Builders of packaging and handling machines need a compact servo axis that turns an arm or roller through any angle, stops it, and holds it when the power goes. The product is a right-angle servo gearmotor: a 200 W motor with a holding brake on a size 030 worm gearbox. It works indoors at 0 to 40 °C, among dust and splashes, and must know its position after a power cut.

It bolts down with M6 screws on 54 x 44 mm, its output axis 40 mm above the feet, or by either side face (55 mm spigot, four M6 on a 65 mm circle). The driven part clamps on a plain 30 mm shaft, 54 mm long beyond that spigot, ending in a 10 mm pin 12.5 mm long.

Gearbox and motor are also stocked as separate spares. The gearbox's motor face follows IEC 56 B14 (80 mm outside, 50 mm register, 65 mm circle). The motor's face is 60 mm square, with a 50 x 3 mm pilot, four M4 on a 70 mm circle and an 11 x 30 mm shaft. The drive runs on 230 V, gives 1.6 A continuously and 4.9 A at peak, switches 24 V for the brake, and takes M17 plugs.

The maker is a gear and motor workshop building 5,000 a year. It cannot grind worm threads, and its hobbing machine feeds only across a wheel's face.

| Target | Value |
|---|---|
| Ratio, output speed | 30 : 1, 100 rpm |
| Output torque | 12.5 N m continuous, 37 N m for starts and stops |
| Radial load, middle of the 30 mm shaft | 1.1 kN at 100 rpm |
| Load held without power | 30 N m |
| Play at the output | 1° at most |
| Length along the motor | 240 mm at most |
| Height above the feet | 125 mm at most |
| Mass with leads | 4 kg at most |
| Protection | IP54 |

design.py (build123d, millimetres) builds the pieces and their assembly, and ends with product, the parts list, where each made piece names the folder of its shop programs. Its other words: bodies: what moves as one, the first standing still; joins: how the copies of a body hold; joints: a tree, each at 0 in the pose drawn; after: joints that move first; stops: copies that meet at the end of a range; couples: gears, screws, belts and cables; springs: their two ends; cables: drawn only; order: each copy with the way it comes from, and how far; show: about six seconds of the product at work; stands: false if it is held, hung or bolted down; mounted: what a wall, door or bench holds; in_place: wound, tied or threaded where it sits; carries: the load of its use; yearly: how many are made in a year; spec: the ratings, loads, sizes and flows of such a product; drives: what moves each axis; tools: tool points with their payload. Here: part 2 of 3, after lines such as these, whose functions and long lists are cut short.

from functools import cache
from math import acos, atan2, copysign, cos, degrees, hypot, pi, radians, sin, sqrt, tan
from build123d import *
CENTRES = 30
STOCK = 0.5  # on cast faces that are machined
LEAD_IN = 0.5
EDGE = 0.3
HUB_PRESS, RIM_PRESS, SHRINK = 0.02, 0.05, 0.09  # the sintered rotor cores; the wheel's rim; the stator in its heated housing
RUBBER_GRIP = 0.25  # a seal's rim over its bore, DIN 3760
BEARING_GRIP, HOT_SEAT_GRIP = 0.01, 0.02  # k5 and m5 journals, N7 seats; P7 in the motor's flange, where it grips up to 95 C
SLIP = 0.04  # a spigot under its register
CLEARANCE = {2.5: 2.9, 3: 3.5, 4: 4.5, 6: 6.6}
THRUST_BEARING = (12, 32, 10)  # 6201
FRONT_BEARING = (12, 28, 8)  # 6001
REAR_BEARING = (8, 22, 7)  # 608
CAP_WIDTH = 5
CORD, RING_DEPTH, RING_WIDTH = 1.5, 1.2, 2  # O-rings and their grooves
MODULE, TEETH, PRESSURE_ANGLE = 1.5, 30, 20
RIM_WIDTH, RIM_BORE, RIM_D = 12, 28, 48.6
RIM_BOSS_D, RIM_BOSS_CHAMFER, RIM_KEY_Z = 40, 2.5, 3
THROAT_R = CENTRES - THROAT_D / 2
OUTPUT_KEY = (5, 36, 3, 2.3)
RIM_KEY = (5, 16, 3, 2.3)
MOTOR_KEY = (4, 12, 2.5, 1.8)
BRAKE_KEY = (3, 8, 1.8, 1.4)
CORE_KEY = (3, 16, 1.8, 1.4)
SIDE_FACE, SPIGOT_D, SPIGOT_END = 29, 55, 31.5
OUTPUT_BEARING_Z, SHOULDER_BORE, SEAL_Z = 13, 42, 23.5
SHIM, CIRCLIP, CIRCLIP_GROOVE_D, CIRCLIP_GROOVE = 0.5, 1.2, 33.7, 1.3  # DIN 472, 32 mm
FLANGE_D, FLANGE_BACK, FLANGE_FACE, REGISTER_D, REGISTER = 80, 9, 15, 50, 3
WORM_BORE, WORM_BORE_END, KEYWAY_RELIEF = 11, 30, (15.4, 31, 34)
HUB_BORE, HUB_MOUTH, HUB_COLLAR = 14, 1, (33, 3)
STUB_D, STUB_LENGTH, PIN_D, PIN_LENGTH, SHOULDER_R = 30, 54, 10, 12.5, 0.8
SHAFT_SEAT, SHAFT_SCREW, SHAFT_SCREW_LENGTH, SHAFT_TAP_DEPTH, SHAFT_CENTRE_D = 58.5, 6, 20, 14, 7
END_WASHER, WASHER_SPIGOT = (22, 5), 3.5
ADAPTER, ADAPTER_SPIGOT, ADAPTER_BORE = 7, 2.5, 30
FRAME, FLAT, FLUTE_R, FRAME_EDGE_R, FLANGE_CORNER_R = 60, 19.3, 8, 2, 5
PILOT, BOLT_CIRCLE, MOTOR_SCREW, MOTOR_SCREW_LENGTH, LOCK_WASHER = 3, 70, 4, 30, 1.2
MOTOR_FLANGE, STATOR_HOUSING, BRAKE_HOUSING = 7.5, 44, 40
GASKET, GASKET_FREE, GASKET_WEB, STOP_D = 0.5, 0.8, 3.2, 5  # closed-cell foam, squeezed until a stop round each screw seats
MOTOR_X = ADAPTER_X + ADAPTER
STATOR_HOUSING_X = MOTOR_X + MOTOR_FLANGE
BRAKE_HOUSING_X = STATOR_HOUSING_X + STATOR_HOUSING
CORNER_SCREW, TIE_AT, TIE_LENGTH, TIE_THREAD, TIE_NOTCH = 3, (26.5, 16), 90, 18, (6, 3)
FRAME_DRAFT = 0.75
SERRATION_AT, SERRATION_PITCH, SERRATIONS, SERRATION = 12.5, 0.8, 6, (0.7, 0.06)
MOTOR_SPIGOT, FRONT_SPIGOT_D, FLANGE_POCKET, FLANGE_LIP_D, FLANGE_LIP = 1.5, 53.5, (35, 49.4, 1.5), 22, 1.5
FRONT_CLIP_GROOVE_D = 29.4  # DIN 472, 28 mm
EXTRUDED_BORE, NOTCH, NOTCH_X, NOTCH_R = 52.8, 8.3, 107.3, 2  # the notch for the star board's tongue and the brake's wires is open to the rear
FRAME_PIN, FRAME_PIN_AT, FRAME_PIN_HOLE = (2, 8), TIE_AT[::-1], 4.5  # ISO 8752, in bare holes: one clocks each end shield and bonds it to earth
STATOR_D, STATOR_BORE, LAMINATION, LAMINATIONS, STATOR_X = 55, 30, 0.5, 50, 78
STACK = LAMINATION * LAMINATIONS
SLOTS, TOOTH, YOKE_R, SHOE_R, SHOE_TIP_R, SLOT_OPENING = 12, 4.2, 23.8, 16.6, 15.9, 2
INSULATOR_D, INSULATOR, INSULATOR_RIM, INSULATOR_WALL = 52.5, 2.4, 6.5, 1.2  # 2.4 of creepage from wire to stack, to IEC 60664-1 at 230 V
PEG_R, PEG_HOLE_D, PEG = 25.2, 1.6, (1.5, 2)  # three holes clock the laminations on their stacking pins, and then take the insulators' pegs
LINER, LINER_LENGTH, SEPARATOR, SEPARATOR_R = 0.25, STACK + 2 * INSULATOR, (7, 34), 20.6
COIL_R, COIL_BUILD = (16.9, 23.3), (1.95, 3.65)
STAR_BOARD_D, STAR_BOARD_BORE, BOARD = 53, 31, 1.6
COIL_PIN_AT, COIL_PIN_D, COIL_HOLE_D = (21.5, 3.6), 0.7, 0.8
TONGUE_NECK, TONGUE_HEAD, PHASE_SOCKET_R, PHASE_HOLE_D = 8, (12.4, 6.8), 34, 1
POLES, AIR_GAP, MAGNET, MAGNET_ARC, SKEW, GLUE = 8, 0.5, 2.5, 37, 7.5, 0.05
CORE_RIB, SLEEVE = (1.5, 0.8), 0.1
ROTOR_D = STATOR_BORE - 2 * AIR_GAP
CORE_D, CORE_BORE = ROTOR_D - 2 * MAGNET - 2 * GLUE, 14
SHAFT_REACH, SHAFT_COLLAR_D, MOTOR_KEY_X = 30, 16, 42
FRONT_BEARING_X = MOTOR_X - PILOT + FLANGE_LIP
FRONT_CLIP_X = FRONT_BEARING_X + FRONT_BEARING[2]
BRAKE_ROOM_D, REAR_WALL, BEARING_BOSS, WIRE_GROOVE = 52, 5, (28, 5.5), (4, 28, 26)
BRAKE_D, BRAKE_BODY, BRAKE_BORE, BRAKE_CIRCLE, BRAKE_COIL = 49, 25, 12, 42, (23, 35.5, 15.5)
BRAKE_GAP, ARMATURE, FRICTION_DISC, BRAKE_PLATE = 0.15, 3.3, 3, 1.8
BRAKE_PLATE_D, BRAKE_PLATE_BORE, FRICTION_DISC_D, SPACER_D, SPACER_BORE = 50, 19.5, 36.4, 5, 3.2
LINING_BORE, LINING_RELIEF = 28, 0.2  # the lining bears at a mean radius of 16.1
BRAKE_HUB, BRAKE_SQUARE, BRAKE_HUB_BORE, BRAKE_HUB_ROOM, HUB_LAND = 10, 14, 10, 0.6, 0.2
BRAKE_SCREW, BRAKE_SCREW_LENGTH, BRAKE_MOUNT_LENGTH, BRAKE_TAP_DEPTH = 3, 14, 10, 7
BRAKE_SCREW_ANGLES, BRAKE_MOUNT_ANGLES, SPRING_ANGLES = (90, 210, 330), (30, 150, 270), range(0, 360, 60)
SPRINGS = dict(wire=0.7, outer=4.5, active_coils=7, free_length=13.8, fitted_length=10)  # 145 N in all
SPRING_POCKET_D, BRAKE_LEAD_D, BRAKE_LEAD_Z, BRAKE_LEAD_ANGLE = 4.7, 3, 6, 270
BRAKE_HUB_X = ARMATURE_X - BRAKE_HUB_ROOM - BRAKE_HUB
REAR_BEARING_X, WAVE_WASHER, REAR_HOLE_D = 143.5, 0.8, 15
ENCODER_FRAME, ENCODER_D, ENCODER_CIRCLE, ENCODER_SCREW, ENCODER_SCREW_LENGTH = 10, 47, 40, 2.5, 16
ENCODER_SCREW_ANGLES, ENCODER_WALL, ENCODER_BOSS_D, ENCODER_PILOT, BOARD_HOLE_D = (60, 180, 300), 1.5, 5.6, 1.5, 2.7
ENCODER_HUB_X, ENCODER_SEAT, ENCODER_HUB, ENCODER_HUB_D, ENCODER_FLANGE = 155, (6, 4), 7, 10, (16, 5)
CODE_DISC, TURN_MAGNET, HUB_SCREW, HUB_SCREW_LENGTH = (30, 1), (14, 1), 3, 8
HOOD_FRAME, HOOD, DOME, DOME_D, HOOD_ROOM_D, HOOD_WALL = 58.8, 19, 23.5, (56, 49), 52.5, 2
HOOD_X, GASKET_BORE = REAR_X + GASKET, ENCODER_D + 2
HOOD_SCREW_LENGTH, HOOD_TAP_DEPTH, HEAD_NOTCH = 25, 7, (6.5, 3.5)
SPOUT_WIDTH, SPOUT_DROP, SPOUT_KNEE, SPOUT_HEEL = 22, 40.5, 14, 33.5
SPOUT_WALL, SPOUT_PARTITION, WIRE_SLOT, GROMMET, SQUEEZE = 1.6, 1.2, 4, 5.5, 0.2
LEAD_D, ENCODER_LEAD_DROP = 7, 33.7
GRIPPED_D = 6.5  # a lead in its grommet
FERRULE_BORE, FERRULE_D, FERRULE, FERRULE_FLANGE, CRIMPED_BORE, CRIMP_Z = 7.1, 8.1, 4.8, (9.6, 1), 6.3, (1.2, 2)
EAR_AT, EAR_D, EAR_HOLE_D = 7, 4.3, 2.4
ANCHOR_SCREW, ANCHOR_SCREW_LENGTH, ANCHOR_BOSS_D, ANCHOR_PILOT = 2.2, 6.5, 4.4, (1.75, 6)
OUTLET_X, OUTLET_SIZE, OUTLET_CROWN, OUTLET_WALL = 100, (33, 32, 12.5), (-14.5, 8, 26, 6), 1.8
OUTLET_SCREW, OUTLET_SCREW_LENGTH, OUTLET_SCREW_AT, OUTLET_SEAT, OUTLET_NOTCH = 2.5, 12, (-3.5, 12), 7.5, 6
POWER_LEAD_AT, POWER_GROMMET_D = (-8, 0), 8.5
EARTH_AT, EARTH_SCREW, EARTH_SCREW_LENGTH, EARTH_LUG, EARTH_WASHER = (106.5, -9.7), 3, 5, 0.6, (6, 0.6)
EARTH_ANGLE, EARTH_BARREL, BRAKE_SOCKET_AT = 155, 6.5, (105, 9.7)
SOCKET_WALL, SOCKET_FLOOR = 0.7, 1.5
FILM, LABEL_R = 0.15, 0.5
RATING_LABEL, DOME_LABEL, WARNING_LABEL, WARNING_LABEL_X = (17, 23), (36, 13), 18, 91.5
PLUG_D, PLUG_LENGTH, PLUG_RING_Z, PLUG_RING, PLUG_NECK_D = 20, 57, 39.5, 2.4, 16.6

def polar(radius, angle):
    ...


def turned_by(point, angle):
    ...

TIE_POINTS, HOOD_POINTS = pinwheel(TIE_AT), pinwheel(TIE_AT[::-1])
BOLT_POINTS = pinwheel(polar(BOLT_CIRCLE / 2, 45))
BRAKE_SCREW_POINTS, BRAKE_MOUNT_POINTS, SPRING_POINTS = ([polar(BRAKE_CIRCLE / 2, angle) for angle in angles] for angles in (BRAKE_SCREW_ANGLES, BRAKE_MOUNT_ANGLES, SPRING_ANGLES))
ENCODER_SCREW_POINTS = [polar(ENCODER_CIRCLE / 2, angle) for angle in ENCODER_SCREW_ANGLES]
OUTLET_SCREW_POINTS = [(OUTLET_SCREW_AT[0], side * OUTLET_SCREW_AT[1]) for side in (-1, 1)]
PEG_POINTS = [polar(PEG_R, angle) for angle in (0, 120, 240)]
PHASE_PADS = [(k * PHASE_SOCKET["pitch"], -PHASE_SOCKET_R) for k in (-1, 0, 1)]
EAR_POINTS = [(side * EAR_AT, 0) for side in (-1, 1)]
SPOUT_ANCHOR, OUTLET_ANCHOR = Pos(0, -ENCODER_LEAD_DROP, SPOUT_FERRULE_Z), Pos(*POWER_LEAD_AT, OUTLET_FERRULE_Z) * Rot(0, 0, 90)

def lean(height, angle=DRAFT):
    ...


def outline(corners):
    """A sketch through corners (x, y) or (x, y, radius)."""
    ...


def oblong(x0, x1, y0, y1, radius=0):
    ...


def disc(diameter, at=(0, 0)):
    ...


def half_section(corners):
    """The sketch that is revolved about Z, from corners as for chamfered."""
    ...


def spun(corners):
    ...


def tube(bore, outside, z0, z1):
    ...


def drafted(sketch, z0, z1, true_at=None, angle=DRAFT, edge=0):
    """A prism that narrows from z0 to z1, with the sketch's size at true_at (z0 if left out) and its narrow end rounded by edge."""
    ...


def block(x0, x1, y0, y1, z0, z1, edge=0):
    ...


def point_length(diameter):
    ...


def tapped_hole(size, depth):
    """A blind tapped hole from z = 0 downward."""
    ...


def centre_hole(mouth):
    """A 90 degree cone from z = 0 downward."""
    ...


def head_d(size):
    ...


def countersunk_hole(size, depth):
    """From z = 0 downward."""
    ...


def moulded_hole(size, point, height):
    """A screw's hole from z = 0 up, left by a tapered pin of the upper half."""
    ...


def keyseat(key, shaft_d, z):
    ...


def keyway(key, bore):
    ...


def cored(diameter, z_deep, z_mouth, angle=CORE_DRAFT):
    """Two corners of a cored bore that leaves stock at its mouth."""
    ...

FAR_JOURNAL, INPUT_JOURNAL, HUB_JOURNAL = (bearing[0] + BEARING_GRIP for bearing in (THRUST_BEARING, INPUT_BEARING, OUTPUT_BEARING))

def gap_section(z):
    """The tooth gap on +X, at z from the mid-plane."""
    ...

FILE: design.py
RIM_TURNED = [(RIM_BORE, -RIM_WIDTH / 2, LEAD_IN), (RIM_D, -RIM_WIDTH / 2, 1.5), (RIM_D, RIM_WIDTH / 2, 1.5), (RIM_BOSS_D, RIM_WIDTH / 2, "R", SHOULDER_R),
              (RIM_BOSS_D, OUTPUT_BEARING_Z, RIM_BOSS_CHAMFER), (RIM_BORE, OUTPUT_BEARING_Z, LEAD_IN)]


def make_wheel_rim():
    """Its throat, roots and flanks wrap the worm, so that the teeth bear along a line. Keyed, and shut in between the hub's collar and a bearing's inner ring, instead of cast on"""
    reach = RIM_WIDTH / 2 + EDGE
    with BuildPart() as gap:
        loft([gap_section(reach * k / 4) for k in range(-4, 5)])
    with BuildPart() as rim:
        revolve(half_section(RIM_TURNED), Axis.Z)
        Torus(CENTRES, THROAT_R, mode=Mode.SUBTRACT)
        with PolarLocations(0, TEETH, 180 / TEETH):
            add(gap.part, mode=Mode.SUBTRACT)
        extrude(keyway(RIM_KEY, RIM_BORE), OUTPUT_BEARING_Z, both=True, mode=Mode.SUBTRACT)
    return rim.part


RIM_SEAT_END = OUTPUT_BEARING_Z - EDGE  # short of the rim's boss, so that the bearing seats on the rim
HUB_TURNED = [(HUB_BORE, -SPIGOT_END, HUB_MOUTH), (HUB_JOURNAL, -SPIGOT_END, 2 * LEAD_IN), (HUB_JOURNAL, -OUTPUT_BEARING_Z), (RIM_BORE + 1, -OUTPUT_BEARING_Z, EDGE), (RIM_BORE + 1, -RIM_WIDTH / 2 - HUB_COLLAR[1]),
              (HUB_COLLAR[0], -RIM_WIDTH / 2 - HUB_COLLAR[1], LEAD_IN), (HUB_COLLAR[0], -RIM_WIDTH / 2, EDGE), (RIM_BORE + RIM_PRESS, -RIM_WIDTH / 2), (RIM_BORE + RIM_PRESS, RIM_SEAT_END, EDGE),
              (HUB_JOURNAL, RIM_SEAT_END), (HUB_JOURNAL, SPIGOT_END, 2 * LEAD_IN), (HUB_BORE, SPIGOT_END, HUB_MOUTH)]


def make_wheel_hub():
    """Hollow output 14 H8 with a keyway to DIN 6885"""
    with BuildPart() as hub:
        revolve(half_section(HUB_TURNED), Axis.Z)
        extrude(keyway(OUTPUT_KEY, HUB_BORE), SPIGOT_END, both=True, mode=Mode.SUBTRACT)
        extrude(Rot(0, 0, 180) * keyseat(RIM_KEY, RIM_BORE, RIM_KEY_Z), RIM_KEY[0], mode=Mode.SUBTRACT)
    return hub.part


OUTPUT_KEY_Z = -OUTPUT_KEY[1] / 2 - 5
STUB_TURNED = [(0, -SHAFT_SEAT), (HUB_BORE - SLIP, -SHAFT_SEAT, LEAD_IN), (HUB_BORE - SLIP, 0, "R", SHOULDER_R), (STUB_D, 0, LEAD_IN), (STUB_D, STUB_LENGTH, 1.5),
               (PIN_D, STUB_LENGTH, "R", SHOULDER_R), (PIN_D, STUB_LENGTH + PIN_LENGTH, 1.2), (0, STUB_LENGTH + PIN_LENGTH)]


def make_output_shaft():
    """z = 0 is the shoulder that bears on the hub."""
    with BuildPart() as shaft:
        revolve(half_section(STUB_TURNED), Axis.Z)
        extrude(keyseat(OUTPUT_KEY, HUB_BORE, OUTPUT_KEY_Z), OUTPUT_KEY[0], mode=Mode.SUBTRACT)
        add([Pos(0, 0, -SHAFT_SEAT) * Rot(180, 0, 0) * hole for hole in (tapped_hole(SHAFT_SCREW, SHAFT_TAP_DEPTH), centre_hole(SHAFT_CENTRE_D))], mode=Mode.SUBTRACT)
    return shaft.part


WASHER_TURNED = [(0, -WASHER_SPIGOT), (HUB_BORE - 0.2, -WASHER_SPIGOT, LEAD_IN), (HUB_BORE - 0.2, 0), (END_WASHER[0], 0), (*END_WASHER, 2 * LEAD_IN), (0, END_WASHER[1])]


def make_retaining_washer():
    """Draws the output shaft against the hub; its spigot centres and stiffens it"""
    thick = END_WASHER[1]
    with BuildPart() as washer:
        revolve(half_section(WASHER_TURNED), Axis.Z)
        add(Pos(0, 0, thick) * countersunk_hole(SHAFT_SCREW, thick + WASHER_SPIGOT), mode=Mode.SUBTRACT)
    return washer.part


ADAPTER_FLOOR = ADAPTER - PILOT - EDGE
ADAPTER_TURNED = [(ADAPTER_BORE, -ADAPTER_SPIGOT), (REGISTER_D - SLIP, -ADAPTER_SPIGOT, LEAD_IN), (REGISTER_D - SLIP, 0), (FLANGE_D, 0, EDGE), (FLANGE_D, ADAPTER, EDGE),
                  (REGISTER_D, ADAPTER, LEAD_IN), (REGISTER_D, ADAPTER_FLOOR), (ADAPTER_BORE, ADAPTER_FLOOR, EDGE)]


def make_adapter_plate():
    """A spacer with a spigot for the B14 register, and a register for the motor's pilot."""
    with BuildPart() as plate:
        revolve(half_section(ADAPTER_TURNED), Axis.Z)
        with Locations(*BOLT_POINTS):
            Hole(CLEARANCE[MOTOR_SCREW] / 2)
    return plate.part


# ---------------------------------------------------------------- motor frame
def frame_corners(size, serrated=False):
    """The motor's section: a square with a flute at each corner for the mounting screws."""
    half = size / 2
    flat = FLAT + half - FRAME / 2
    width, depth = SERRATION
    lines = [sign * (SERRATION_AT + k * SERRATION_PITCH) for sign in (-1, 1) for k in range(SERRATIONS)]
    grooves = [point for y in sorted(lines) for point in ((half, y - width / 2), (half - depth, y), (half, y + width / 2))]
    flute = [(half, flat, FRAME_EDGE_R), (flat, flat, FLUTE_R), (flat, half, FRAME_EDGE_R)]
    return [(*turned_by(corner, angle), *corner[2:]) for angle in range(0, 360, 90) for corner in (grooves if serrated and angle % 180 == 0 else []) + flute]


def tie_notch(width):
    """Round the first tie screw, open to the side."""
    x, y = TIE_AT
    return oblong(x - width / 2, FRAME, y - width / 2, y + width / 2, 1)


def head_notch():
    """Round the first tie screw's head, open to the side and to the flute."""
    x, y = (value - HEAD_NOTCH[0] / 2 for value in TIE_AT)
    return oblong(x, FRAME, y, y + 2 * HEAD_NOTCH[0], HEAD_NOTCH[0] / 2)


FLANGE_TOP = MOTOR_FLANGE + MOTOR_SPIGOT
FRONT_SEAT_D, FRONT_SEAT_Z = FRONT_BEARING[1] - HOT_SEAT_GRIP, FRONT_BEARING_X - MOTOR_X
FRONT_GROOVE = (FRONT_CLIP_X - MOTOR_X + CIRCLIP - CIRCLIP_GROOVE, FRONT_CLIP_X - MOTOR_X + CIRCLIP)  # lip and circlip hold the bearing both ways
MOTOR_FLANGE_TURNED = [(FLANGE_LIP_D, -PILOT, EDGE), (REGISTER_D - SLIP, -PILOT, LEAD_IN), (REGISTER_D - SLIP, 0), (FLANGE_D + 4, 0), (FLANGE_D + 4, MOTOR_FLANGE), (FRONT_SPIGOT_D - SLIP, MOTOR_FLANGE),
                       (FRONT_SPIGOT_D - SLIP, FLANGE_TOP, EDGE), (FRONT_SEAT_D, FLANGE_TOP, EDGE), (FRONT_SEAT_D, FRONT_GROOVE[1]), (FRONT_CLIP_GROOVE_D, FRONT_GROOVE[1]),
                       (FRONT_CLIP_GROOVE_D, FRONT_GROOVE[0]), (FRONT_SEAT_D, FRONT_GROOVE[0]), (FRONT_SEAT_D, FRONT_SEAT_Z), (FLANGE_LIP_D, FRONT_SEAT_Z)]


def pin_hole(z, way):
    """For a frame pin, drilled from the face at z along way"""
    return Pos(*FRAME_PIN_AT, z) * spun([(0, 0), (FRAME_PIN[0], 0), (FRAME_PIN[0], way * FRAME_PIN_HOLE), (0, way * (FRAME_PIN_HOLE + point_length(FRAME_PIN[0])))])


def motor_flange_casting():
    """Parted at its rear face."""
    low, face, top = -PILOT - STOCK, MOTOR_FLANGE + STOCK, FLANGE_TOP + STOCK
    inner, outer, floor = FLANGE_POCKET
    with BuildPart() as casting:
        add([drafted(oblong(-FRAME / 2, FRAME / 2, -FRAME / 2, FRAME / 2, FLANGE_CORNER_R), face, -STOCK, MOTOR_FLANGE),
             drafted(disc(REGISTER_D + 2 * STOCK), -STOCK, low, low), drafted(disc(FRONT_SPIGOT_D + 2 * STOCK), face, top, top)])
        with PolarLocations(0, 4):
            add(drafted(tie_notch(TIE_NOTCH[0]), -STOCK, TIE_NOTCH[1], angle=3), mode=Mode.SUBTRACT)
        # Pocket round the bearing's boss, and the cored seat
        draw = 2 * lean(top - floor, 3)
        revolve(half_section([(outer + draw, top), (outer, floor, "R", 1.5), (inner, floor, "R", 1.5), (inner - draw, top)]), Axis.Z, mode=Mode.SUBTRACT)
        revolve(half_section([(0, top), *cored(FRONT_BEARING[1], FRONT_SEAT_Z + STOCK, top)[::-1], (0, FRONT_SEAT_Z + STOCK)]), Axis.Z, mode=Mode.SUBTRACT)
    return casting.part


def make_motor_flange():
    with BuildPart() as flange:
        add(motor_flange_casting())
        revolve(half_section(MOTOR_FLANGE_TURNED), Axis.Z, mode=Mode.INTERSECT)
        with Locations(*BOLT_POINTS):
            Hole(CLEARANCE[MOTOR_SCREW] / 2)
        with Locations(*TIE_POINTS):
            Hole(CORNER_SCREW / 2)
        add(pin_hole(MOTOR_FLANGE, -1), mode=Mode.SUBTRACT)
    return flange.part


STATOR_SHOULDER = STATOR_X - STATOR_HOUSING_X
STATOR_HOUSING_BORE = [(FRONT_SPIGOT_D, 0), (FRONT_SPIGOT_D, STATOR_SHOULDER), (STATOR_D, STATOR_SHOULDER), (STATOR_D, STATOR_HOUSING, EDGE)]
UNDERSIDE_HOLES = [(OUTLET_X + x, y, OUTLET_SCREW) for x, y in OUTLET_SCREW_POINTS] + [(*EARTH_AT, EARTH_SCREW)]  # x, y, diameter


def make_stator_housing():
    with BuildPart() as housing:
        with BuildSketch():
            add(outline(frame_corners(FRAME, serrated=True)))
            with Locations(*TIE_POINTS):
                Circle(CLEARANCE[CORNER_SCREW] / 2, mode=Mode.SUBTRACT)
        extrude(amount=STATOR_HOUSING)
        revolve(half_section([(0, 0), *STATOR_HOUSING_BORE, (FRAME, STATOR_HOUSING), (FRAME, STATOR_HOUSING + 1), (0, STATOR_HOUSING + 1)]), Axis.Z, mode=Mode.SUBTRACT)
        with BuildSketch(Plane.XZ):
            for x, y, d in UNDERSIDE_HOLES:
                with Locations((y, x - STATOR_HOUSING_X)):
                    Circle(d / 2)
            add(oblong(-NOTCH / 2, NOTCH / 2, NOTCH_X - STATOR_HOUSING_X, STATOR_HOUSING + NOTCH, NOTCH_R))
        extrude(amount=FRAME / 2, mode=Mode.SUBTRACT)
        add([pin_hole(0, 1), pin_hole(STATOR_HOUSING, -1)], mode=Mode.SUBTRACT)
    return housing.part


BRAKE_FLOOR = BRAKE_HOUSING - REAR_WALL
BOSS_TIP = BRAKE_FLOOR - BEARING_BOSS[1]
REAR_SEAT_Z = REAR_BEARING_X + REAR_BEARING[2] + WAVE_WASHER - BRAKE_HOUSING_X
BRAKE_HOUSING_TURNED = [(REAR_HOLE_D, BRAKE_HOUSING, EDGE), (REAR_HOLE_D, REAR_SEAT_Z), (REAR_BEARING[1] + BEARING_GRIP, REAR_SEAT_Z), (REAR_BEARING[1] + BEARING_GRIP, -MOTOR_SPIGOT),
                        (STATOR_D - SLIP, -MOTOR_SPIGOT, EDGE), (STATOR_D - SLIP, 0), (FLANGE_D, 0), (FLANGE_D, BRAKE_HOUSING)]


def brake_housing_casting():
    """Parted at its front face."""
    low, top = -MOTOR_SPIGOT - STOCK, BRAKE_HOUSING + STOCK
    width, reach, length = WIRE_GROOVE
    with BuildPart() as casting:
        add([drafted(outline(frame_corners(FRAME)), -STOCK, top, 0, FRAME_DRAFT), drafted(disc(STATOR_D + 2 * STOCK), -STOCK, low, low)])
        # The brake's room, with the bearing's boss and a groove for the coil's wires
        room = half_section([(0, low), (BRAKE_ROOM_D, low), (BRAKE_ROOM_D - 2 * lean(BRAKE_FLOOR - low, 1), BRAKE_FLOOR, "R", 0.8), (BEARING_BOSS[0], BRAKE_FLOOR), (BEARING_BOSS[0] - 2 * lean(BEARING_BOSS[1], 3), BOSS_TIP),
                             (REAR_BEARING[1] + 2 * LEAD_IN, BOSS_TIP), *cored(REAR_BEARING[1], REAR_SEAT_Z - STOCK, BOSS_TIP + 1)[::-1], (0, REAR_SEAT_Z - STOCK)])
        revolve(Rot(0, 0, BRAKE_LEAD_ANGLE) * room, Axis.Z, mode=Mode.SUBTRACT)
        add(drafted(oblong(-width / 2, width / 2, -reach, -BRAKE_CIRCLE / 2, 1), low, length, 0, 1), mode=Mode.SUBTRACT)
    return casting.part


def make_brake_housing():
    with BuildPart() as housing:
        add(brake_housing_casting())
        revolve(half_section(BRAKE_HOUSING_TURNED), Axis.Z, mode=Mode.INTERSECT)
        with Locations(*TIE_POINTS):
            Hole(CLEARANCE[CORNER_SCREW] / 2)
        rear = Pos(0, 0, BRAKE_HOUSING)
        add([pin_hole(0, 1)] + [rear * Pos(*point) * tapped_hole(CORNER_SCREW, HOOD_TAP_DEPTH) for point in HOOD_POINTS]
            + [rear * Pos(*point) * countersunk_hole(BRAKE_SCREW, REAR_WALL) for point in BRAKE_MOUNT_POINTS]
            + [rear * Pos(*point) * tube(0, ENCODER_SCREW, -REAR_WALL, 0) for point in ENCODER_SCREW_POINTS], mode=Mode.SUBTRACT)
    return housing.part


def spout(inset):
    """The block under the encoder cover that leads its cable forward, less a wall of inset."""
    half, drop, top = SPOUT_WIDTH / 2 - inset, SPOUT_DROP - inset, DOME - inset
    knee, heel, root = SPOUT_KNEE - 0.4 * inset, SPOUT_HEEL - 0.5 * inset, DOME_D[1] / 2 - 6
    with BuildPart() as body:
        add(drafted(oblong(-half, half, -drop, -root, 3 - inset), 0, top, angle=1))
        extrude(Plane.YZ * outline([(-drop, knee), (-heel, top), (-drop, top)]), SPOUT_WIDTH, both=True, mode=Mode.SUBTRACT)
    return body.part


def hood_body():
    with BuildPart() as body:
        add(drafted(outline(frame_corners(HOOD_FRAME)), 0, HOOD, angle=FRAME_DRAFT, edge=0.5))
        revolve(half_section([(0, HOOD), (DOME_D[0], HOOD), (DOME_D[1], DOME, "R", 3), (0, DOME)]), Axis.Z)
        add(spout(0))
    return body.part


def hood_notches():
    """Over the heads of the tie screws."""
    return [Rot(0, 0, angle) * drafted(head_notch(), 0, HEAD_NOTCH[1], angle=3) for angle in range(0, 360, 90)]


def spout_wall(less=0):
    """The outside of the wall that parts the spout from the encoder's room."""
    return drafted(disc(HOOD_ROOM_D + 2 * (SPOUT_PARTITION - less) + 2 * lean(DOME, 1)), DOME, 0, angle=1)


def hood_hollows():
    """The encoder's room, the spout's pocket, the slot for the wires between them, and cored corners"""
    eaves, ceiling = HOOD - HOOD_WALL / 2, DOME - HOOD_WALL
    room = spun([(0, 0), (HOOD_ROOM_D, 0), (HOOD_ROOM_D - 2 * lean(eaves, 1), eaves), (DOME_D[1] - 1.5 * HOOD_WALL, ceiling, "R", 1), (0, ceiling)])
    slot = drafted(oblong(-WIRE_SLOT / 2, WIRE_SLOT / 2, -HOOD_FRAME / 2, 0), 0, ceiling, angle=1)
    pins = [drafted(disc(CORNER_SCREW, point), 0, HOOD - HOOD_WALL, angle=1) for point in TIE_POINTS]
    return [room, spout(SPOUT_WALL) - spout_wall(), slot, *pins]


def gasket_stop(size, point):
    """A collar under the rim, round a screw"""
    return drafted(disc(STOP_D, point), 0, -GASKET, angle=3) - drafted(disc(CLEARANCE[size], point), -GASKET, 0, 0, angle=3)


def anchor_bosses(place, height, tie):
    """Two bosses behind a ferrule at this place, each drawn out by tie to join the wall"""
    half, seat = ANCHOR_BOSS_D / 2, FERRULE_FLANGE[1]
    boss = drafted(oblong(EAR_AT - half, EAR_AT + half + tie, -half, half, half - 0.1), seat + height, seat, seat, angle=0.6)
    return [place * Rot(0, 0, angle) * boss for angle in (0, 180)]


def anchor_pilots(place):
    """Holes for the thread-forming screws"""
    (d, depth), seat = ANCHOR_PILOT, FERRULE_FLANGE[1]
    return [place * Pos(*point, seat) * spun([(0, 0), (ANCHOR_SCREW, 0), (d, LEAD_IN), (d, depth), (0, depth)]) for point in EAR_POINTS]


def ferrule_with(sleeve):
    with BuildPart() as ferrule:
        with BuildSketch():
            Circle(FERRULE_FLANGE[0] / 2)
            SlotCenterToCenter(2 * EAR_AT, EAR_D)
            fillet([v for v in vertices() if abs(v.X) < EAR_AT - 1 and abs(v.Y) > 1], EAR_D / 2)
            Circle(FERRULE_D / 2 - EDGE, mode=Mode.SUBTRACT)
            with Locations(*EAR_POINTS):
                Circle(EAR_HOLE_D / 2, mode=Mode.SUBTRACT)
        extrude(amount=FERRULE_FLANGE[1])
        revolve(half_section([(FERRULE_BORE, 0), (FERRULE_D, 0), *sleeve]), Axis.Z)
    return ferrule.part


def ferrule_blank():
    return ferrule_with([(FERRULE_D, FERRULE), (FERRULE_BORE, FERRULE)])


def make_lead_ferrule():
    """As crimped on a lead's jacket: it takes pull, push and twist to its two screws, whose heads bear on z = 0"""
    outside = sqrt(CRIMPED_BORE**2 + FERRULE_D**2 - FERRULE_BORE**2)
    return ferrule_with([(FERRULE_D, CRIMP_Z[0]), (outside, CRIMP_Z[1]), (outside, FERRULE), (CRIMPED_BORE, FERRULE), (CRIMPED_BORE, CRIMP_Z[1]), (FERRULE_BORE, CRIMP_Z[0])])


def make_encoder_cover():
    with BuildPart() as cover:
        add(hood_body())
        add(hood_hollows() + hood_notches(), mode=Mode.SUBTRACT)
        add([moulded_hole(CORNER_SCREW, point, HOOD) for point in HOOD_POINTS], mode=Mode.SUBTRACT)
        add([gasket_stop(CORNER_SCREW, point) for point in HOOD_POINTS])
        add([boss & spout(SPOUT_WALL / 2) for boss in anchor_bosses(SPOUT_ANCHOR, DOME, 3)])
        add(anchor_pilots(SPOUT_ANCHOR), mode=Mode.SUBTRACT)
    return cover.part


def make_cover_gasket():
    """Drawn at its free thickness"""
    y, x = (value - HEAD_NOTCH[0] / 2 for value in TIE_AT)
    stop_notch = oblong(x, x + 2 * HEAD_NOTCH[0], y, FRAME, HEAD_NOTCH[0] / 2)
    with BuildPart() as gasket:
        with BuildSketch():
            add(outline(frame_corners(HOOD_FRAME)))
            Circle(GASKET_BORE / 2, mode=Mode.SUBTRACT)
            with PolarLocations(0, 4):
                add([head_notch(), stop_notch], mode=Mode.SUBTRACT)
        extrude(amount=GASKET_FREE)
    return gasket.part


def make_encoder_grommet():
    """Wedged in the spout's mouth, in front of the ferrule: it only seals"""
    half, drop = SPOUT_WIDTH / 2 - SPOUT_WALL + SQUEEZE, SPOUT_DROP - SPOUT_WALL + SQUEEZE
    with BuildPart() as grommet:
        add(drafted(oblong(-half, half, -drop, -DOME_D[1] / 2, 1), 0, GROMMET, angle=1))
        add(spout_wall(SQUEEZE), mode=Mode.SUBTRACT)
        with Locations((0, -ENCODER_LEAD_DROP)):
            Hole(GRIPPED_D / 2)
    return grommet.part


def outlet_body(inset):
    """The power outlet's outside, or with inset its room."""
    length, width, height = OUTLET_SIZE
    front, rear, crown, waist = OUTLET_CROWN
    x, y, radius, draw = length / 2 - inset, width / 2 - inset, 3 - inset, lean(waist, 2)
    with BuildPart() as body:
        loft([oblong(-x, x, -y, y, radius), Plane.XY.offset(waist - inset / 2) * oblong(draw - x, x - draw, draw - y, y - draw, radius),
              Plane.XY.offset(height - inset) * oblong(front + 0.8 * inset, rear - 0.4 * inset, 0.7 * inset - crown / 2, crown / 2 - 0.7 * inset, radius)], ruled=True)
    return body.part


def outlet_recess(side, width):
    x, y = OUTLET_SCREW_AT
    return oblong(x - width / 2, x + width / 2, side * (y - width / 2), side * OUTLET_SIZE[1], width / 2 - 0.1)


def outlet_room():
    with BuildPart() as room:
        add(outlet_body(OUTLET_WALL))
        add([drafted(outlet_recess(side, OUTLET_NOTCH + 2.6), OUTLET_SIZE[2], 0, 0) for side in (-1, 1)], mode=Mode.SUBTRACT)
        add(anchor_bosses(OUTLET_ANCHOR, OUTLET_SIZE[2], 2), mode=Mode.SUBTRACT)
    return room.part


def make_power_outlet():
    with BuildPart() as outlet:
        add(outlet_body(0))
        add([outlet_room(), *anchor_pilots(OUTLET_ANCHOR)], mode=Mode.SUBTRACT)
        add([drafted(outlet_recess(side, OUTLET_NOTCH), OUTLET_SIZE[2], OUTLET_SEAT, OUTLET_SEAT) for side in (-1, 1)], mode=Mode.SUBTRACT)
        with Locations(*OUTLET_SCREW_POINTS):
            Hole(CLEARANCE[OUTLET_SCREW] / 2)
        extrude(Plane.XY.offset(OUTLET_SIZE[2]) * disc(POWER_GROMMET_D, POWER_LEAD_AT), -2 * OUTLET_WALL, mode=Mode.SUBTRACT)
        add([gasket_stop(OUTLET_SCREW, point) for point in OUTLET_SCREW_POINTS])
    return outlet.part

def make_outlet_gasket():
    """Drawn at its free thickness"""
    x, y, notch = OUTLET_SIZE[0] / 2, OUTLET_SIZE[1] / 2, STOP_D + 0.4
    window = oblong(GASKET_WEB - x, x - GASKET_WEB, GASKET_WEB - y, y - GASKET_WEB, 1) - [outlet_recess(side, notch + 2 * GASKET_WEB) for side in (-1, 1)]
    with BuildPart() as gasket:
        with BuildSketch():
            RectangleRounded(2 * x, 2 * y, 3)
            add([window, *[outlet_recess(side, notch) for side in (-1, 1)]], mode=Mode.SUBTRACT)
        extrude(amount=GASKET_FREE)
    return gasket.part


def film(sketch):
    with BuildPart() as label:
        extrude(sketch, FILM)
    return label.part


def make_rating_label():
    return film(oblong(-RATING_LABEL[0] / 2, RATING_LABEL[0] / 2, -RATING_LABEL[1] / 2, RATING_LABEL[1] / 2, LABEL_R))


def make_dome_label():
    return film(oblong(-DOME_LABEL[0] / 2, DOME_LABEL[0] / 2, -DOME_LABEL[1] / 2, DOME_LABEL[1] / 2, LABEL_R))


WARNING_CORNERS = [(*polar(WARNING_LABEL / 2 / cos(radians(30)), angle), 2) for angle in (30, 150, 270)]


def make_warning_label():
    return film(outline(WARNING_CORNERS))


# ---------------------------------------------------------------- stator and rotor
def slot_corners(angle):
    """The slot that follows the tooth at this angle."""
    half = [(STATOR_BORE / 2 - 1, -SLOT_OPENING / 2), (SHOE_TIP_R, -SLOT_OPENING / 2), turned_by((SHOE_R, TOOTH / 2), -180 / SLOTS), (*turned_by((YOKE_R, TOOTH / 2), -180 / SLOTS), 0.4)]
    corners = [*half, (YOKE_R / cos(pi / SLOTS), 0), *[(x, -y, *radius) for x, y, *radius in half[::-1]]]
    return [(*turned_by(corner, angle + 180 / SLOTS), *corner[2:]) for corner in corners]


def stator_section(diameter):
    with BuildSketch() as section:
        Circle(diameter / 2)
        Circle(STATOR_BORE / 2, mode=Mode.SUBTRACT)
        with PolarLocations(0, SLOTS):
            add(outline(slot_corners(0)), mode=Mode.SUBTRACT)
    return section.sketch


def make_stator_lamination():
    with BuildPart() as lamination:
        extrude(stator_section(STATOR_D + SHRINK), LAMINATION)
        with Locations(*PEG_POINTS):
            Hole(PEG_HOLE_D / 2)
    return lamination.part


def make_coil_insulator():
    """Covers an end of the stack, keeps the coils on their teeth and carries the star board."""
    with BuildPart() as insulator:
        extrude(stator_section(INSULATOR_D), INSULATOR)
        inside, draw = INSULATOR_D - 2 * INSULATOR_WALL, 2 * lean(INSULATOR_RIM, 1)
        revolve(half_section([(inside, INSULATOR), (INSULATOR_D, INSULATOR), (INSULATOR_D - draw, INSULATOR_RIM), (inside + draw, INSULATOR_RIM)]), Axis.Z)
        with PolarLocations(0, SLOTS):
            add(drafted(oblong(SHOE_R - INSULATOR_WALL, SHOE_R, -TOOTH / 2, TOOTH / 2), INSULATOR, INSULATOR_RIM - 1, angle=1))
        add([drafted(disc(PEG[0], point), 0, -PEG[1], angle=2) for point in PEG_POINTS])
    return insulator.part


LINER_HALF = [(SHOE_TIP_R, -SLOT_OPENING / 2), *[turned_by((r, TOOTH / 2), -180 / SLOTS) for r in (SHOE_R, YOKE_R)]]
LINER_CORNERS = [*LINER_HALF, (YOKE_R / cos(pi / SLOTS), 0), *[(x, -y) for x, y in LINER_HALF[::-1]]]


def make_slot_liner():
    """Film folded to the walls of the slot on +X; it runs on through both insulators. z = 0 is the middle of the stack."""
    with BuildPart() as liner:
        with BuildSketch():
            with BuildLine():
                FilletPolyline(*LINER_CORNERS, radius=2 * LINER)
                offset(amount=LINER, side=Side.LEFT)
            make_face()
        extrude(amount=LINER_LENGTH / 2, both=True)
    return liner.part


def make_phase_separator():
    """Pushed in between the two coils of a slot."""
    with BuildPart() as separator:
        with BuildSketch():
            RectangleRounded(*SEPARATOR, 1)
        extrude(amount=LINER)
    return separator.part


COIL_PINS = [(COIL_PIN_AT[0], side * COIL_PIN_AT[1]) for side in (-1, 1)]


def make_stator_coil():
    """Round the tooth on +X, with its two ends led up to the star board; z = 0 is the middle of the stack."""
    end, half = LINER_LENGTH / 2, TOOTH / 2 + LINER + GLUE
    with BuildPart() as coil:
        loft([Plane.YZ.offset(r) * oblong(-half - build, half + build, -end - build, end + build, build) for r, build in zip(COIL_R, COIL_BUILD)])
        Box(STATOR_D, 2 * half, 2 * end, mode=Mode.SUBTRACT)
        add([Pos(*pin) * tube(0, COIL_PIN_D, end, STACK / 2 + INSULATOR_RIM + BOARD + 0.2) for pin in COIL_PINS])
    return coil.part


def star_board_outline():
    """A ring with a tongue, which clocks the stator in the housing's notch and carries the phase socket outside it."""
    neck, head, near, far = TONGUE_NECK / 2, TONGUE_HEAD[0] / 2, TONGUE_HEAD[1] / 2 - PHASE_SOCKET_R, -TONGUE_HEAD[1] / 2 - PHASE_SOCKET_R
    half = [(neck, -COIL_R[1]), (neck, near, 1), (head, near, 0.8), (head, far, 0.8)]
    with BuildSketch() as sketch:
        Circle(STAR_BOARD_D / 2)
        add(outline([*half, *[(-x, *rest) for x, *rest in half[::-1]]]))
        fillet([v for v in sketch.vertices() if v.Y < 0 and abs(hypot(v.X, v.Y) - STAR_BOARD_D / 2) < 1e-4], 1)
        Circle(STAR_BOARD_BORE / 2, mode=Mode.SUBTRACT)
    return sketch.sketch


def make_star_board():
    """Its links lie on the inner layers, clear of the coils' end turns."""
    with BuildPart() as board:
        with BuildSketch():
            add(star_board_outline())
            with Locations(*[turned_by(pin, k * 360 / SLOTS) for k in range(SLOTS) for pin in COIL_PINS]):
                Circle(COIL_HOLE_D / 2, mode=Mode.SUBTRACT)
            with Locations(*PHASE_PADS):
                Circle(PHASE_HOLE_D / 2, mode=Mode.SUBTRACT)
        extrude(amount=BOARD)
    return board.part


SHAFT_STEPS = [(WORM_BORE - SLIP, MOTOR_X - SHAFT_REACH), (FRONT_BEARING[0] + BEARING_GRIP, FRONT_BEARING_X), (SHAFT_COLLAR_D, FRONT_CLIP_X), (CORE_BORE + HUB_PRESS, STATOR_X), (CORE_BORE - 2, STATOR_X + STACK),
               (BRAKE_HUB_BORE - SLIP, BRAKE_HUB_X), (BRAKE_HUB_BORE - 0.2, BRAKE_HUB_X + BRAKE_HUB), (REAR_BEARING[0] + BEARING_GRIP, REAR_BEARING_X), (ENCODER_SEAT[0] - SLIP, ENCODER_HUB_X),
               (0, ENCODER_HUB_X + ENCODER_SEAT[1])]  # diameter, and the x at which it starts
SHAFT_KEYS = [(MOTOR_KEY, WORM_BORE, MOTOR_KEY_X - MOTOR_X), (BRAKE_KEY, BRAKE_HUB_BORE, BRAKE_HUB_X + BRAKE_HUB / 2 - MOTOR_X), (CORE_KEY, CORE_BORE, STATOR_X + STACK / 2 - MOTOR_X)]
HUB_TAP_DEPTH, HUB_CENTRE_D = 7, 3.8


def motor_shaft_corners():
    """z = 0 is the motor's mounting face; a high step is chamfered, a low one is a cone."""
    corners, before = [], 0
    for d, x in SHAFT_STEPS:
        small, large, z = *sorted((before, d)), x - MOTOR_X
        step = [(small, z), (large, z, EDGE)] if large - small > 4 * EDGE else [(small, z + before - d), (large, z)]
        corners += step if d > before else step[::-1]
        before = d
    return corners


def make_motor_shaft():
    with BuildPart() as shaft:
        revolve(half_section(motor_shaft_corners()), Axis.Z)
        for key, d, z in SHAFT_KEYS:
            extrude(keyseat(key, d, z), key[0], mode=Mode.SUBTRACT)
        add([Pos(0, 0, SHAFT_STEPS[-1][1] - MOTOR_X) * hole for hole in (tapped_hole(HUB_SCREW, HUB_TAP_DEPTH), centre_hole(HUB_CENTRE_D))], mode=Mode.SUBTRACT)
    return shaft.part


def core_section():
    """Ribs space the magnets. They lie half the skew off the keyway, so that the second core, turned over, gives the whole skew."""
    width, height = CORE_RIB
    with BuildSketch() as section:
        Circle(CORE_D / 2)
        with PolarLocations(CORE_D / 2, POLES):
            RectangleRounded(2 * height, width, EDGE)
    return Rot(0, 0, -SKEW / 2) * section.sketch


def make_rotor_core():
    """One of two, each with a row of magnets."""
    with BuildPart() as core:
        extrude(core_section(), STACK / 2)
        revolve(half_section([(0, 0), (CORE_BORE + 2 * EDGE, 0), (CORE_BORE, EDGE), (CORE_BORE, STACK / 2 - EDGE), (CORE_BORE + 2 * EDGE, STACK / 2), (0, STACK / 2)]), Axis.Z, mode=Mode.SUBTRACT)
        extrude(keyway(CORE_KEY, CORE_BORE), STACK / 2, mode=Mode.SUBTRACT)
    return core.part


def make_rotor_sleeve():
    """Shrunk over the magnets, it keeps them out of the air gap."""
    return tube(ROTOR_D + GLUE, ROTOR_D + GLUE + 2 * SLEEVE, 0, STACK)


def make_rotor_magnet():
    with BuildPart() as magnet:
        revolve(Rot(0, 0, -MAGNET_ARC / 2) * half_section([(ROTOR_D - 2 * MAGNET, GLUE), (ROTOR_D, GLUE), (ROTOR_D, STACK / 2 - GLUE), (ROTOR_D - 2 * MAGNET, STACK / 2 - GLUE)]), Axis.Z, MAGNET_ARC)
    return magnet.part


# ---------------------------------------------------------------- brake
SPRING_POCKET = SPRINGS["fitted_length"] - BRAKE_GAP
BRAKE_BODY_TURNED = [(BRAKE_BORE, 0), (BRAKE_D, 0, EDGE), (BRAKE_D, BRAKE_BODY, LEAD_IN), (BEARING_BOSS[0] + 0.3, BRAKE_BODY, LEAD_IN), (BEARING_BOSS[0] + 0.3, BRAKE_BODY - BEARING_BOSS[1] - EDGE),
                     (BRAKE_BORE, BRAKE_BODY - BEARING_BOSS[1] - EDGE, EDGE)]
SPACER = BRAKE_GAP + ARMATURE + FRICTION_DISC


def square_corners(play):
    """The hub's square, on which the friction disc slides."""
    return [(*polar((BRAKE_SQUARE / 2 + play) / cos(pi / 4), angle), 2 + play) for angle in range(0, 360, 90)]


def square_taper(play, z, end_play, end_z):
    with BuildPart() as taper:
        loft([Plane.XY.offset(z) * outline(square_corners(play)), Plane.XY.offset(end_z) * outline(square_corners(end_play))], ruled=True)
    return taper.part


def make_brake_body():
    """The magnet's pot; z = 0 is its pole face."""
    inner, outer, depth = BRAKE_COIL
    with BuildPart() as body:
        revolve(half_section(BRAKE_BODY_TURNED), Axis.Z)
        add(tube(inner, outer, 0, depth), mode=Mode.SUBTRACT)
        with BuildSketch():
            with Locations(*SPRING_POINTS):
                Circle(SPRING_POCKET_D / 2)
        extrude(amount=SPRING_POCKET, mode=Mode.SUBTRACT)
        add([Pos(*point) * Rot(180, 0, 0) * tapped_hole(BRAKE_SCREW, BRAKE_TAP_DEPTH) for point in BRAKE_SCREW_POINTS]
            + [Pos(*point, BRAKE_BODY) * tapped_hole(BRAKE_SCREW, BRAKE_TAP_DEPTH) for point in BRAKE_MOUNT_POINTS], mode=Mode.SUBTRACT)
        with BuildSketch(Plane((*polar(BRAKE_D / 2, BRAKE_LEAD_ANGLE), BRAKE_LEAD_Z), z_dir=(*polar(-1, BRAKE_LEAD_ANGLE), 0))):
            Circle(BRAKE_LEAD_D / 2)
        extrude(amount=(BRAKE_D - outer) / 2 + 1, mode=Mode.SUBTRACT)
    return body.part


def make_brake_coil():
    inner, outer, depth = BRAKE_COIL
    with BuildPart() as coil:
        revolve(half_section([(inner + 0.2, 0.5), (outer - 0.2, 0.5), (outer - 0.2, depth, LEAD_IN), (inner + 0.2, depth, LEAD_IN)]), Axis.Z)
    return coil.part


def armature_notch(angle):
    half = SPACER_D / 2 + 0.15
    corners = [(BRAKE_CIRCLE / 2 - half, -half, 2), (BRAKE_D / 2 + 2, -half), (BRAKE_D / 2 + 2, half), (BRAKE_CIRCLE / 2 - half, half, 2)]
    return [(*turned_by(corner, angle), *corner[2:]) for corner in corners]


def make_brake_armature():
    """Covers both poles, and slides on the three spacers, which take its torque."""
    with BuildPart() as armature:
        with BuildSketch():
            Circle(BRAKE_D / 2)
            Circle(BRAKE_BORE / 2, mode=Mode.SUBTRACT)
            add([outline(armature_notch(angle)) for angle in BRAKE_SCREW_ANGLES], mode=Mode.SUBTRACT)
        extrude(amount=ARMATURE)
    return armature.part


def make_brake_plate():
    with BuildPart() as plate:
        with BuildSketch():
            Circle(BRAKE_PLATE_D / 2)
            Circle(BRAKE_PLATE_BORE / 2, mode=Mode.SUBTRACT)
            with Locations(*BRAKE_SCREW_POINTS):
                Circle(CLEARANCE[BRAKE_SCREW] / 2, mode=Mode.SUBTRACT)
        extrude(amount=BRAKE_PLATE)
    return plate.part


def make_friction_disc(stock=0):
    """With stock, as moulded: its faces are cut afterwards, as they set the air gap."""
    with BuildPart() as lining:
        with BuildSketch(Plane.XY.offset(-stock)):
            Circle(FRICTION_DISC_D / 2)
            add(outline(square_corners(0.1)), mode=Mode.SUBTRACT)
        extrude(amount=FRICTION_DISC + 2 * stock)
        for face, way in ((0, 1), (FRICTION_DISC, -1)):
            floor = face + way * LINING_RELIEF
            add([tube(0, LINING_BORE, face - way * stock, floor), square_taper(0.1 + EDGE, floor, 0.1, floor + way * EDGE)], mode=Mode.SUBTRACT)
    return lining.part


def hub_nose():
    """The chamfer that centres the friction disc."""
    return square_taper(-HUB_LAND, BRAKE_HUB - LEAD_IN, -HUB_LAND - LEAD_IN, BRAKE_HUB)


def make_brake_hub():
    with BuildPart() as hub:
        extrude(outline(square_corners(0)), BRAKE_HUB - LEAD_IN)
        add(hub_nose())
        extrude(disc(BRAKE_HUB_BORE) + keyway(BRAKE_KEY, BRAKE_HUB_BORE), BRAKE_HUB, mode=Mode.SUBTRACT)
    return hub.part


def make_brake_spacer():
    return tube(SPACER_BORE, SPACER_D, 0, SPACER)


def make_brake_spring():
    return tube(SPRINGS["outer"] - 2 * SPRINGS["wire"], SPRINGS["outer"], 0, SPRINGS["fitted_length"])


# ---------------------------------------------------------------- encoder
ENCODER_HUB_TURNED = [(0, 0), (ENCODER_HUB_D, 0), (ENCODER_HUB_D, ENCODER_FLANGE[1] - 1.5), (ENCODER_FLANGE[0], ENCODER_FLANGE[1] - 1.5), ENCODER_FLANGE,
                      (ENCODER_HUB_D - 2 * GLUE, ENCODER_FLANGE[1]), (ENCODER_HUB_D - 2 * GLUE, ENCODER_HUB, EDGE), (0, ENCODER_HUB)]
ENCODER_SOCKET = ENCODER_SEAT[1] + EDGE


def make_encoder_hub():
    """Drawn against the shaft's shoulder by a screw; carries the code disc and the turn-counting magnet."""
    with BuildPart() as hub:
        revolve(half_section(ENCODER_HUB_TURNED), Axis.Z)
        add(tube(0, ENCODER_SEAT[0], 0, ENCODER_SOCKET), mode=Mode.SUBTRACT)
        add(Pos(0, 0, ENCODER_HUB) * countersunk_hole(HUB_SCREW, ENCODER_HUB), mode=Mode.SUBTRACT)
    return hub.part


def make_code_disc():
    return tube(ENCODER_HUB_D, CODE_DISC[0], 0, CODE_DISC[1])


def make_turn_magnet():
    return tube(ENCODER_HUB_D, TURN_MAGNET[0], 0, TURN_MAGNET[1])


def make_encoder_frame():
    """A cup that is centred in the brake housing, shields the disc and carries the board."""
    draw, pilot = 2 * lean(ENCODER_FRAME, 1), REAR_HOLE_D - 0.2
    with BuildPart() as frame:
        revolve(half_section([(pilot - 2.4, -ENCODER_PILOT), (pilot, -ENCODER_PILOT), (pilot, 0), (ENCODER_D, 0), (ENCODER_D - draw, ENCODER_FRAME), (ENCODER_D - 2 * ENCODER_WALL, ENCODER_FRAME),
                              (ENCODER_D - 2 * ENCODER_WALL - draw, ENCODER_WALL, "R", 0.8), (pilot - 2.2, ENCODER_WALL)]), Axis.Z)
        add([drafted(disc(ENCODER_BOSS_D, point), 1, ENCODER_FRAME, ENCODER_FRAME, 1) for point in ENCODER_SCREW_POINTS])
        add([moulded_hole(ENCODER_SCREW, point, ENCODER_FRAME) for point in ENCODER_SCREW_POINTS], mode=Mode.SUBTRACT)
    return frame.part


def make_encoder_board():
    with BuildPart() as board:
        with BuildSketch():
            Circle(ENCODER_D / 2)
            with Locations(*ENCODER_SCREW_POINTS):
                Circle(BOARD_HOLE_D / 2, mode=Mode.SUBTRACT)
        extrude(amount=BOARD)
    return board.part


# ---------------------------------------------------------------- bought parts
def bearing_rings(bore, outside, width):
    """Inner ring with its balls, and outer ring, standing on z = 0."""
    wall, pitch = (outside - bore) / 2, (outside + bore) / 4
    ball = min(0.28 * wall, 0.4 * width)
    with BuildPart() as inner:
        revolve(half_section([(bore, 0, EDGE), (bore + 0.6 * wall, 0), (bore + 0.6 * wall, width), (bore, width, EDGE)]), Axis.Z)
        with Locations((0, 0, width / 2)):
            with PolarLocations(pitch, int(2 * pitch / ball)):
                Sphere(ball)
    with BuildPart() as outer:
        revolve(half_section([(outside - 0.6 * wall, 0), (outside, 0, EDGE), (outside, width, EDGE), (outside - 0.6 * wall, width)]), Axis.Z)
        with Locations((0, 0, width / 2)):
            Torus(pitch, ball + 0.03, mode=Mode.SUBTRACT)
    return inner.part, outer.part


def lip_seal(shaft, outside, width):
    """To DIN 3760: open toward the oil at z = 0, its lip a little under the shaft's size; drawn without its steel case and spring"""
    wall, rim = (outside - shaft) / 2, outside + RUBBER_GRIP
    with BuildPart() as seal:
        revolve(half_section([(rim, 0, LEAD_IN), (rim, width, LEAD_IN), (shaft + wall, width), (shaft + wall, width - 0.3), (shaft + 0.3, width - 0.3), (shaft + 1.4, width - 2.5), (shaft - 0.3, 1.6),
                              (shaft + 1.2, 0.6), (shaft + 4, 0.6), (shaft + 4, width - 2), (outside - 3, width - 2), (outside - 3, 0)]), Axis.Z)
        with BuildSketch(Plane.XY.offset(width)):
            with PolarLocations(outside / 2 - 0.35 * wall, 8, 3):
                Rectangle(0.3 * wall, 0.8)
        extrude(amount=-0.6, mode=Mode.SUBTRACT)
    return seal.part


def make_end_cap():
    """z = 0 is its outer face. A steel cup whose rubber skin, 0.7 thick, takes the whole squeeze; drawn in one material"""
    d = THRUST_BEARING[1] + RUBBER_GRIP
    return spun([(0, 0), (d - 5, 0), (d - 4.6, 0.2), (d - 4.2, 0), (d, 0, LEAD_IN), (d, CAP_WIDTH, LEAD_IN), (d - 3, CAP_WIDTH), (d - 3, 1.6), (0, 1.6)])


def o_ring(bore):
    with BuildPart() as ring:
        Torus((bore + CORD) / 2, CORD / 2)
    return ring.part


def circlip(seat, back, thick, lug_r):
    """A ring from its groove's diameter to back, with a gap between two eyes."""
    with BuildPart() as clip:
        with BuildSketch():
            Circle(max(seat, back) / 2)
            Circle(min(seat, back) / 2, mode=Mode.SUBTRACT)
            eyes = [polar(lug_r, side * degrees(3.2 / lug_r)) for side in (-1, 1)]
            with Locations(*eyes):
                Circle(1.8)
                Circle(0.8, mode=Mode.SUBTRACT)
            with Locations((lug_r, 0)):
                Rectangle(lug_r, 2.6, mode=Mode.SUBTRACT)
        extrude(amount=thick)
    return clip.part


def make_wave_washer():
    """Drawn 0.2 into the bearing that it presses."""
    d, strip, rise = REAR_BEARING[1] - 0.6, 0.25, WAVE_WASHER + 0.2 - 0.25
    wave = [(d * k / 8, rise * (0.5 - 0.5 * cos(k * pi / 2.2))) for k in range(-5, 6)]
    with BuildPart() as washer:
        with BuildSketch(Plane.XZ):
            with BuildLine():
                Spline(*wave)
                Spline(*[(x, z + strip) for x, z in wave])
                for x, z in (wave[0], wave[-1]):
                    Line((x, z), (x, z + strip))
            make_face()
        extrude(amount=d, both=True)
        add(tube(d - 5, d, -1, 2), mode=Mode.INTERSECT)
    return washer.part


def parallel_key(key):
    with BuildPart() as body:
        with BuildSketch():
            SlotOverall(key[1], key[0])
        extrude(amount=key[0])
    return body.part


def screw(size, length, head, socket, depth):
    """Shank to -z under a head given as corners; the socket is a hexagon of that size across flats."""
    with BuildPart() as body:
        revolve(half_section([(0, -length), (size, -length, 0.12 * size), *head, (0, head[-1][1])]), Axis.Z)
        with BuildSketch(Plane.XY.offset(head[-1][1])):
            RegularPolygon(socket / 2, 6, major_radius=False)
        extrude(amount=-depth, mode=Mode.SUBTRACT)
    return body.part


def cap_screw(size, length):
    d, socket = {3: (5.5, 2.5), 4: (7, 3)}[size]  # ISO 4762
    return screw(size, length, [(size, 0), (d, 0), (d, size, size / 10)], socket, 0.55 * size)


def pan_screw(size, length):
    d, height = {2.2: (4.2, 1.8), 2.5: (5, 2.1), 3: (5.6, 2.4)}[size]  # ISO 7045, and thread-forming
    return screw(size, length, [(size, 0), (d, 0), (d, height, "R", height / 2)], 0.7 * size, height / 2)


def button_screw(size, length):
    return screw(size, length, [(size, 0), (1.9 * size, 0), (1.9 * size, 0.1 * size), (1.5 * size, 0.38 * size), (0.85 * size, 0.55 * size)], 2 * size / 3, 0.35 * size)  # ISO 7380


def countersunk_screw(size, length):
    return screw(size, length, [(size, (size - head_d(size)) / 2), (head_d(size), 0)], 2 * size / 3, 0.4 * size)


def make_flange_nut():
    """DIN 6923 M4"""
    with BuildPart() as nut:
        with BuildSketch():
            RegularPolygon(3.5, 6, major_radius=False)
        extrude(amount=4.6)
        revolve(half_section([(0, 0), (9, 0), (9, 3.9), (6.8, 4.6), (0, 4.6)]), Axis.Z, mode=Mode.INTERSECT)
        revolve(half_section([(0, 0), (10, 0), (10, 0.8), (6.9, 1.6), (0, 1.6)]), Axis.Z)
        Hole(MOTOR_SCREW / 2)
    return nut.part


def make_earth_lug():
    """Ring terminal for M3, its barrel toward +X"""
    with BuildPart() as lug:
        with BuildSketch():
            Circle(2.8)
            add(oblong(0, EARTH_BARREL, -1.2, 1.2))
            Circle(1.6, mode=Mode.SUBTRACT)
        extrude(amount=EARTH_LUG)
        add(Plane.YZ * Pos(0, 1.2) * tube(1.3, 2.3, 3.5, EARTH_BARREL))
    return lug.part


def make_power_grommet():
    """z = 0 is the outlet's outer face."""
    lip, collar, d = POWER_GROMMET_D + 1, POWER_GROMMET_D + 2, POWER_GROMMET_D + SQUEEZE
    return spun([(GRIPPED_D, -OUTLET_WALL - 1), (lip, -OUTLET_WALL - 1, 0.6), (lip, -OUTLET_WALL), (d, -OUTLET_WALL), (d, 0), (collar, 0), (collar, 1, 0.6), (GRIPPED_D, 1)])


def make_frame_pin():
    """Slotted spring pin, drawn a little over its hole; z = 0 is its middle"""
    d, half = FRAME_PIN[0] + 0.03, FRAME_PIN[1] / 2
    with BuildPart() as pin:
        revolve(half_section([(0.6 * d, -half), (d, -half, EDGE), (d, half, EDGE), (0.6 * d, half)]), Axis.Z)
        add(block(0, d, -0.1, 0.1, -half, half), mode=Mode.SUBTRACT)
    return pin.part


def keyed_section(size, play):
    """A small plug's section, with the rib that keys it."""
    x, y = size[0] / 2 - SOCKET_WALL - play, size[1] / 2 - SOCKET_WALL - play
    return oblong(-x, x, -y, y) + oblong(play - 0.6, 0.6 - play, 0, size[1] / 2)


def make_socket(size, poles, pitch, pin, mated, tail=0):
    """Shrouded pins, standing on z = 0"""
    with BuildPart() as socket:
        Box(*size, align=(Align.CENTER, Align.CENTER, Align.MIN))
        extrude(Plane.XY.offset(SOCKET_FLOOR) * keyed_section(size, 0), mated, dir=(0, 0, 1), mode=Mode.SUBTRACT)
        with BuildSketch(Plane.XY.offset(-tail)):
            with GridLocations(pitch, 1, poles, 1):
                Circle(pin / 2)
        extrude(amount=tail + size[2] - 1)
    return socket.part


def make_socket_plug(size, poles, pitch, pin, mated):
    """Its crimped contacts grip the socket's pins; z = 0 is the socket's base"""
    with BuildPart() as body:
        extrude(Plane.XY.offset(SOCKET_FLOOR) * keyed_section(size, 0.05), mated - SOCKET_FLOOR, dir=(0, 0, 1))
        with BuildSketch():
            with GridLocations(pitch, 1, poles, 1):
                Circle(pin / 2 - 0.015)
        extrude(amount=size[2], mode=Mode.SUBTRACT)
    return body.part


def make_brake_sleeve():
    """Lines the hole in the brake body"""
    return tube(BRAKE_LEAD_D - 0.7, BRAKE_LEAD_D + 0.1, BRAKE_COIL[1] / 2 + EDGE, BRAKE_D / 2)


def make_plug_shell():
    """M17 x 1 cable plug: gland nut at z = 0, body with spanner flats, and the nose that the drive's cable locks on."""
    d, ring, end = PLUG_D, PLUG_RING_Z, PLUG_LENGTH
    thread = [corner for k in range(4) for corner in ((16, ring + 7.5 + k), (17, ring + 8 + k))]
    with BuildPart() as shell:
        revolve(half_section([(15, 0), (d, 0, "R", 1.5), (d, 12.6), (d - 0.8, 13), (d, 13.4), (d, 24), (d - 1, ring), (PLUG_NECK_D, ring), (PLUG_NECK_D, ring + PLUG_RING), (d - 1.4, ring + PLUG_RING), (d - 1.4, ring + 5.5, "R", 1),
                              (16, ring + 5.5), *thread, (16, ring + 11.5), (16, end, EDGE), (14, end), (14, 28), (15, 28), (15, 26), (14, 26), (14, 8), (15, 8)]), Axis.Z)
        with PolarLocations(0, 2):
            add(Plane.XZ * Pos(0, 0, -d) * prism([(d / 2, 18), (d / 2 - 1, 19), (d / 2 - 1, 28), (d / 2, 29)], 2 * d), mode=Mode.SUBTRACT)
            add(Plane.XZ * Pos(0, 0, -d) * prism([(d / 2, 2), (d / 2 - 0.8, 3), (d / 2 - 0.8, 9), (d / 2, 10)], 2 * d), mode=Mode.SUBTRACT)
        with PolarLocations(0, 2, 90):
            add(Plane.XZ * Pos(0, 0, -d) * prism([(d / 2, 15), (d / 2 - 0.9, 18), (d / 2 - 1.3, 32), (d / 2, 35)], 2 * d), mode=Mode.SUBTRACT)
    return shell.part


def prism(corners, height):
    with BuildPart() as body:
        extrude(outline(corners), height)
    return body.part


def make_plug_ring():
    return spun([(PLUG_NECK_D, 0), (PLUG_D - 0.6, 0, "R", 0.9), (PLUG_D - 0.6, PLUG_RING, "R", 0.9), (PLUG_NECK_D, PLUG_RING)])


def make_plug_seal():
    return spun([(LEAD_D, 0.5), (11.5, 0.5), (12, 1.5), (15, 1.5), (15, 8), (LEAD_D, 8)])


def make_plug_insert():
    """Keyed contact carrier with seven pins."""
    floor = PLUG_LENGTH - 10
    with BuildPart() as insert:
        revolve(half_section([(0, 26), (15, 26), (15, 28), (14, 28), (14, PLUG_LENGTH - 1), (12.4, PLUG_LENGTH - 1), (12.4, floor), (0, floor)]), Axis.Z)
        add(block(5, 6.5, -0.8, 0.8, floor, PLUG_LENGTH - 1))
        with BuildSketch(Plane.XY.offset(floor)):
            Circle(0.5)
            with PolarLocations(3.8, 6, 30):
                Circle(0.5)
        extrude(amount=7)
    return insert.part


# ---------------------------------------------------------------- assembly
FLIP = Rot(180, 0, 0)
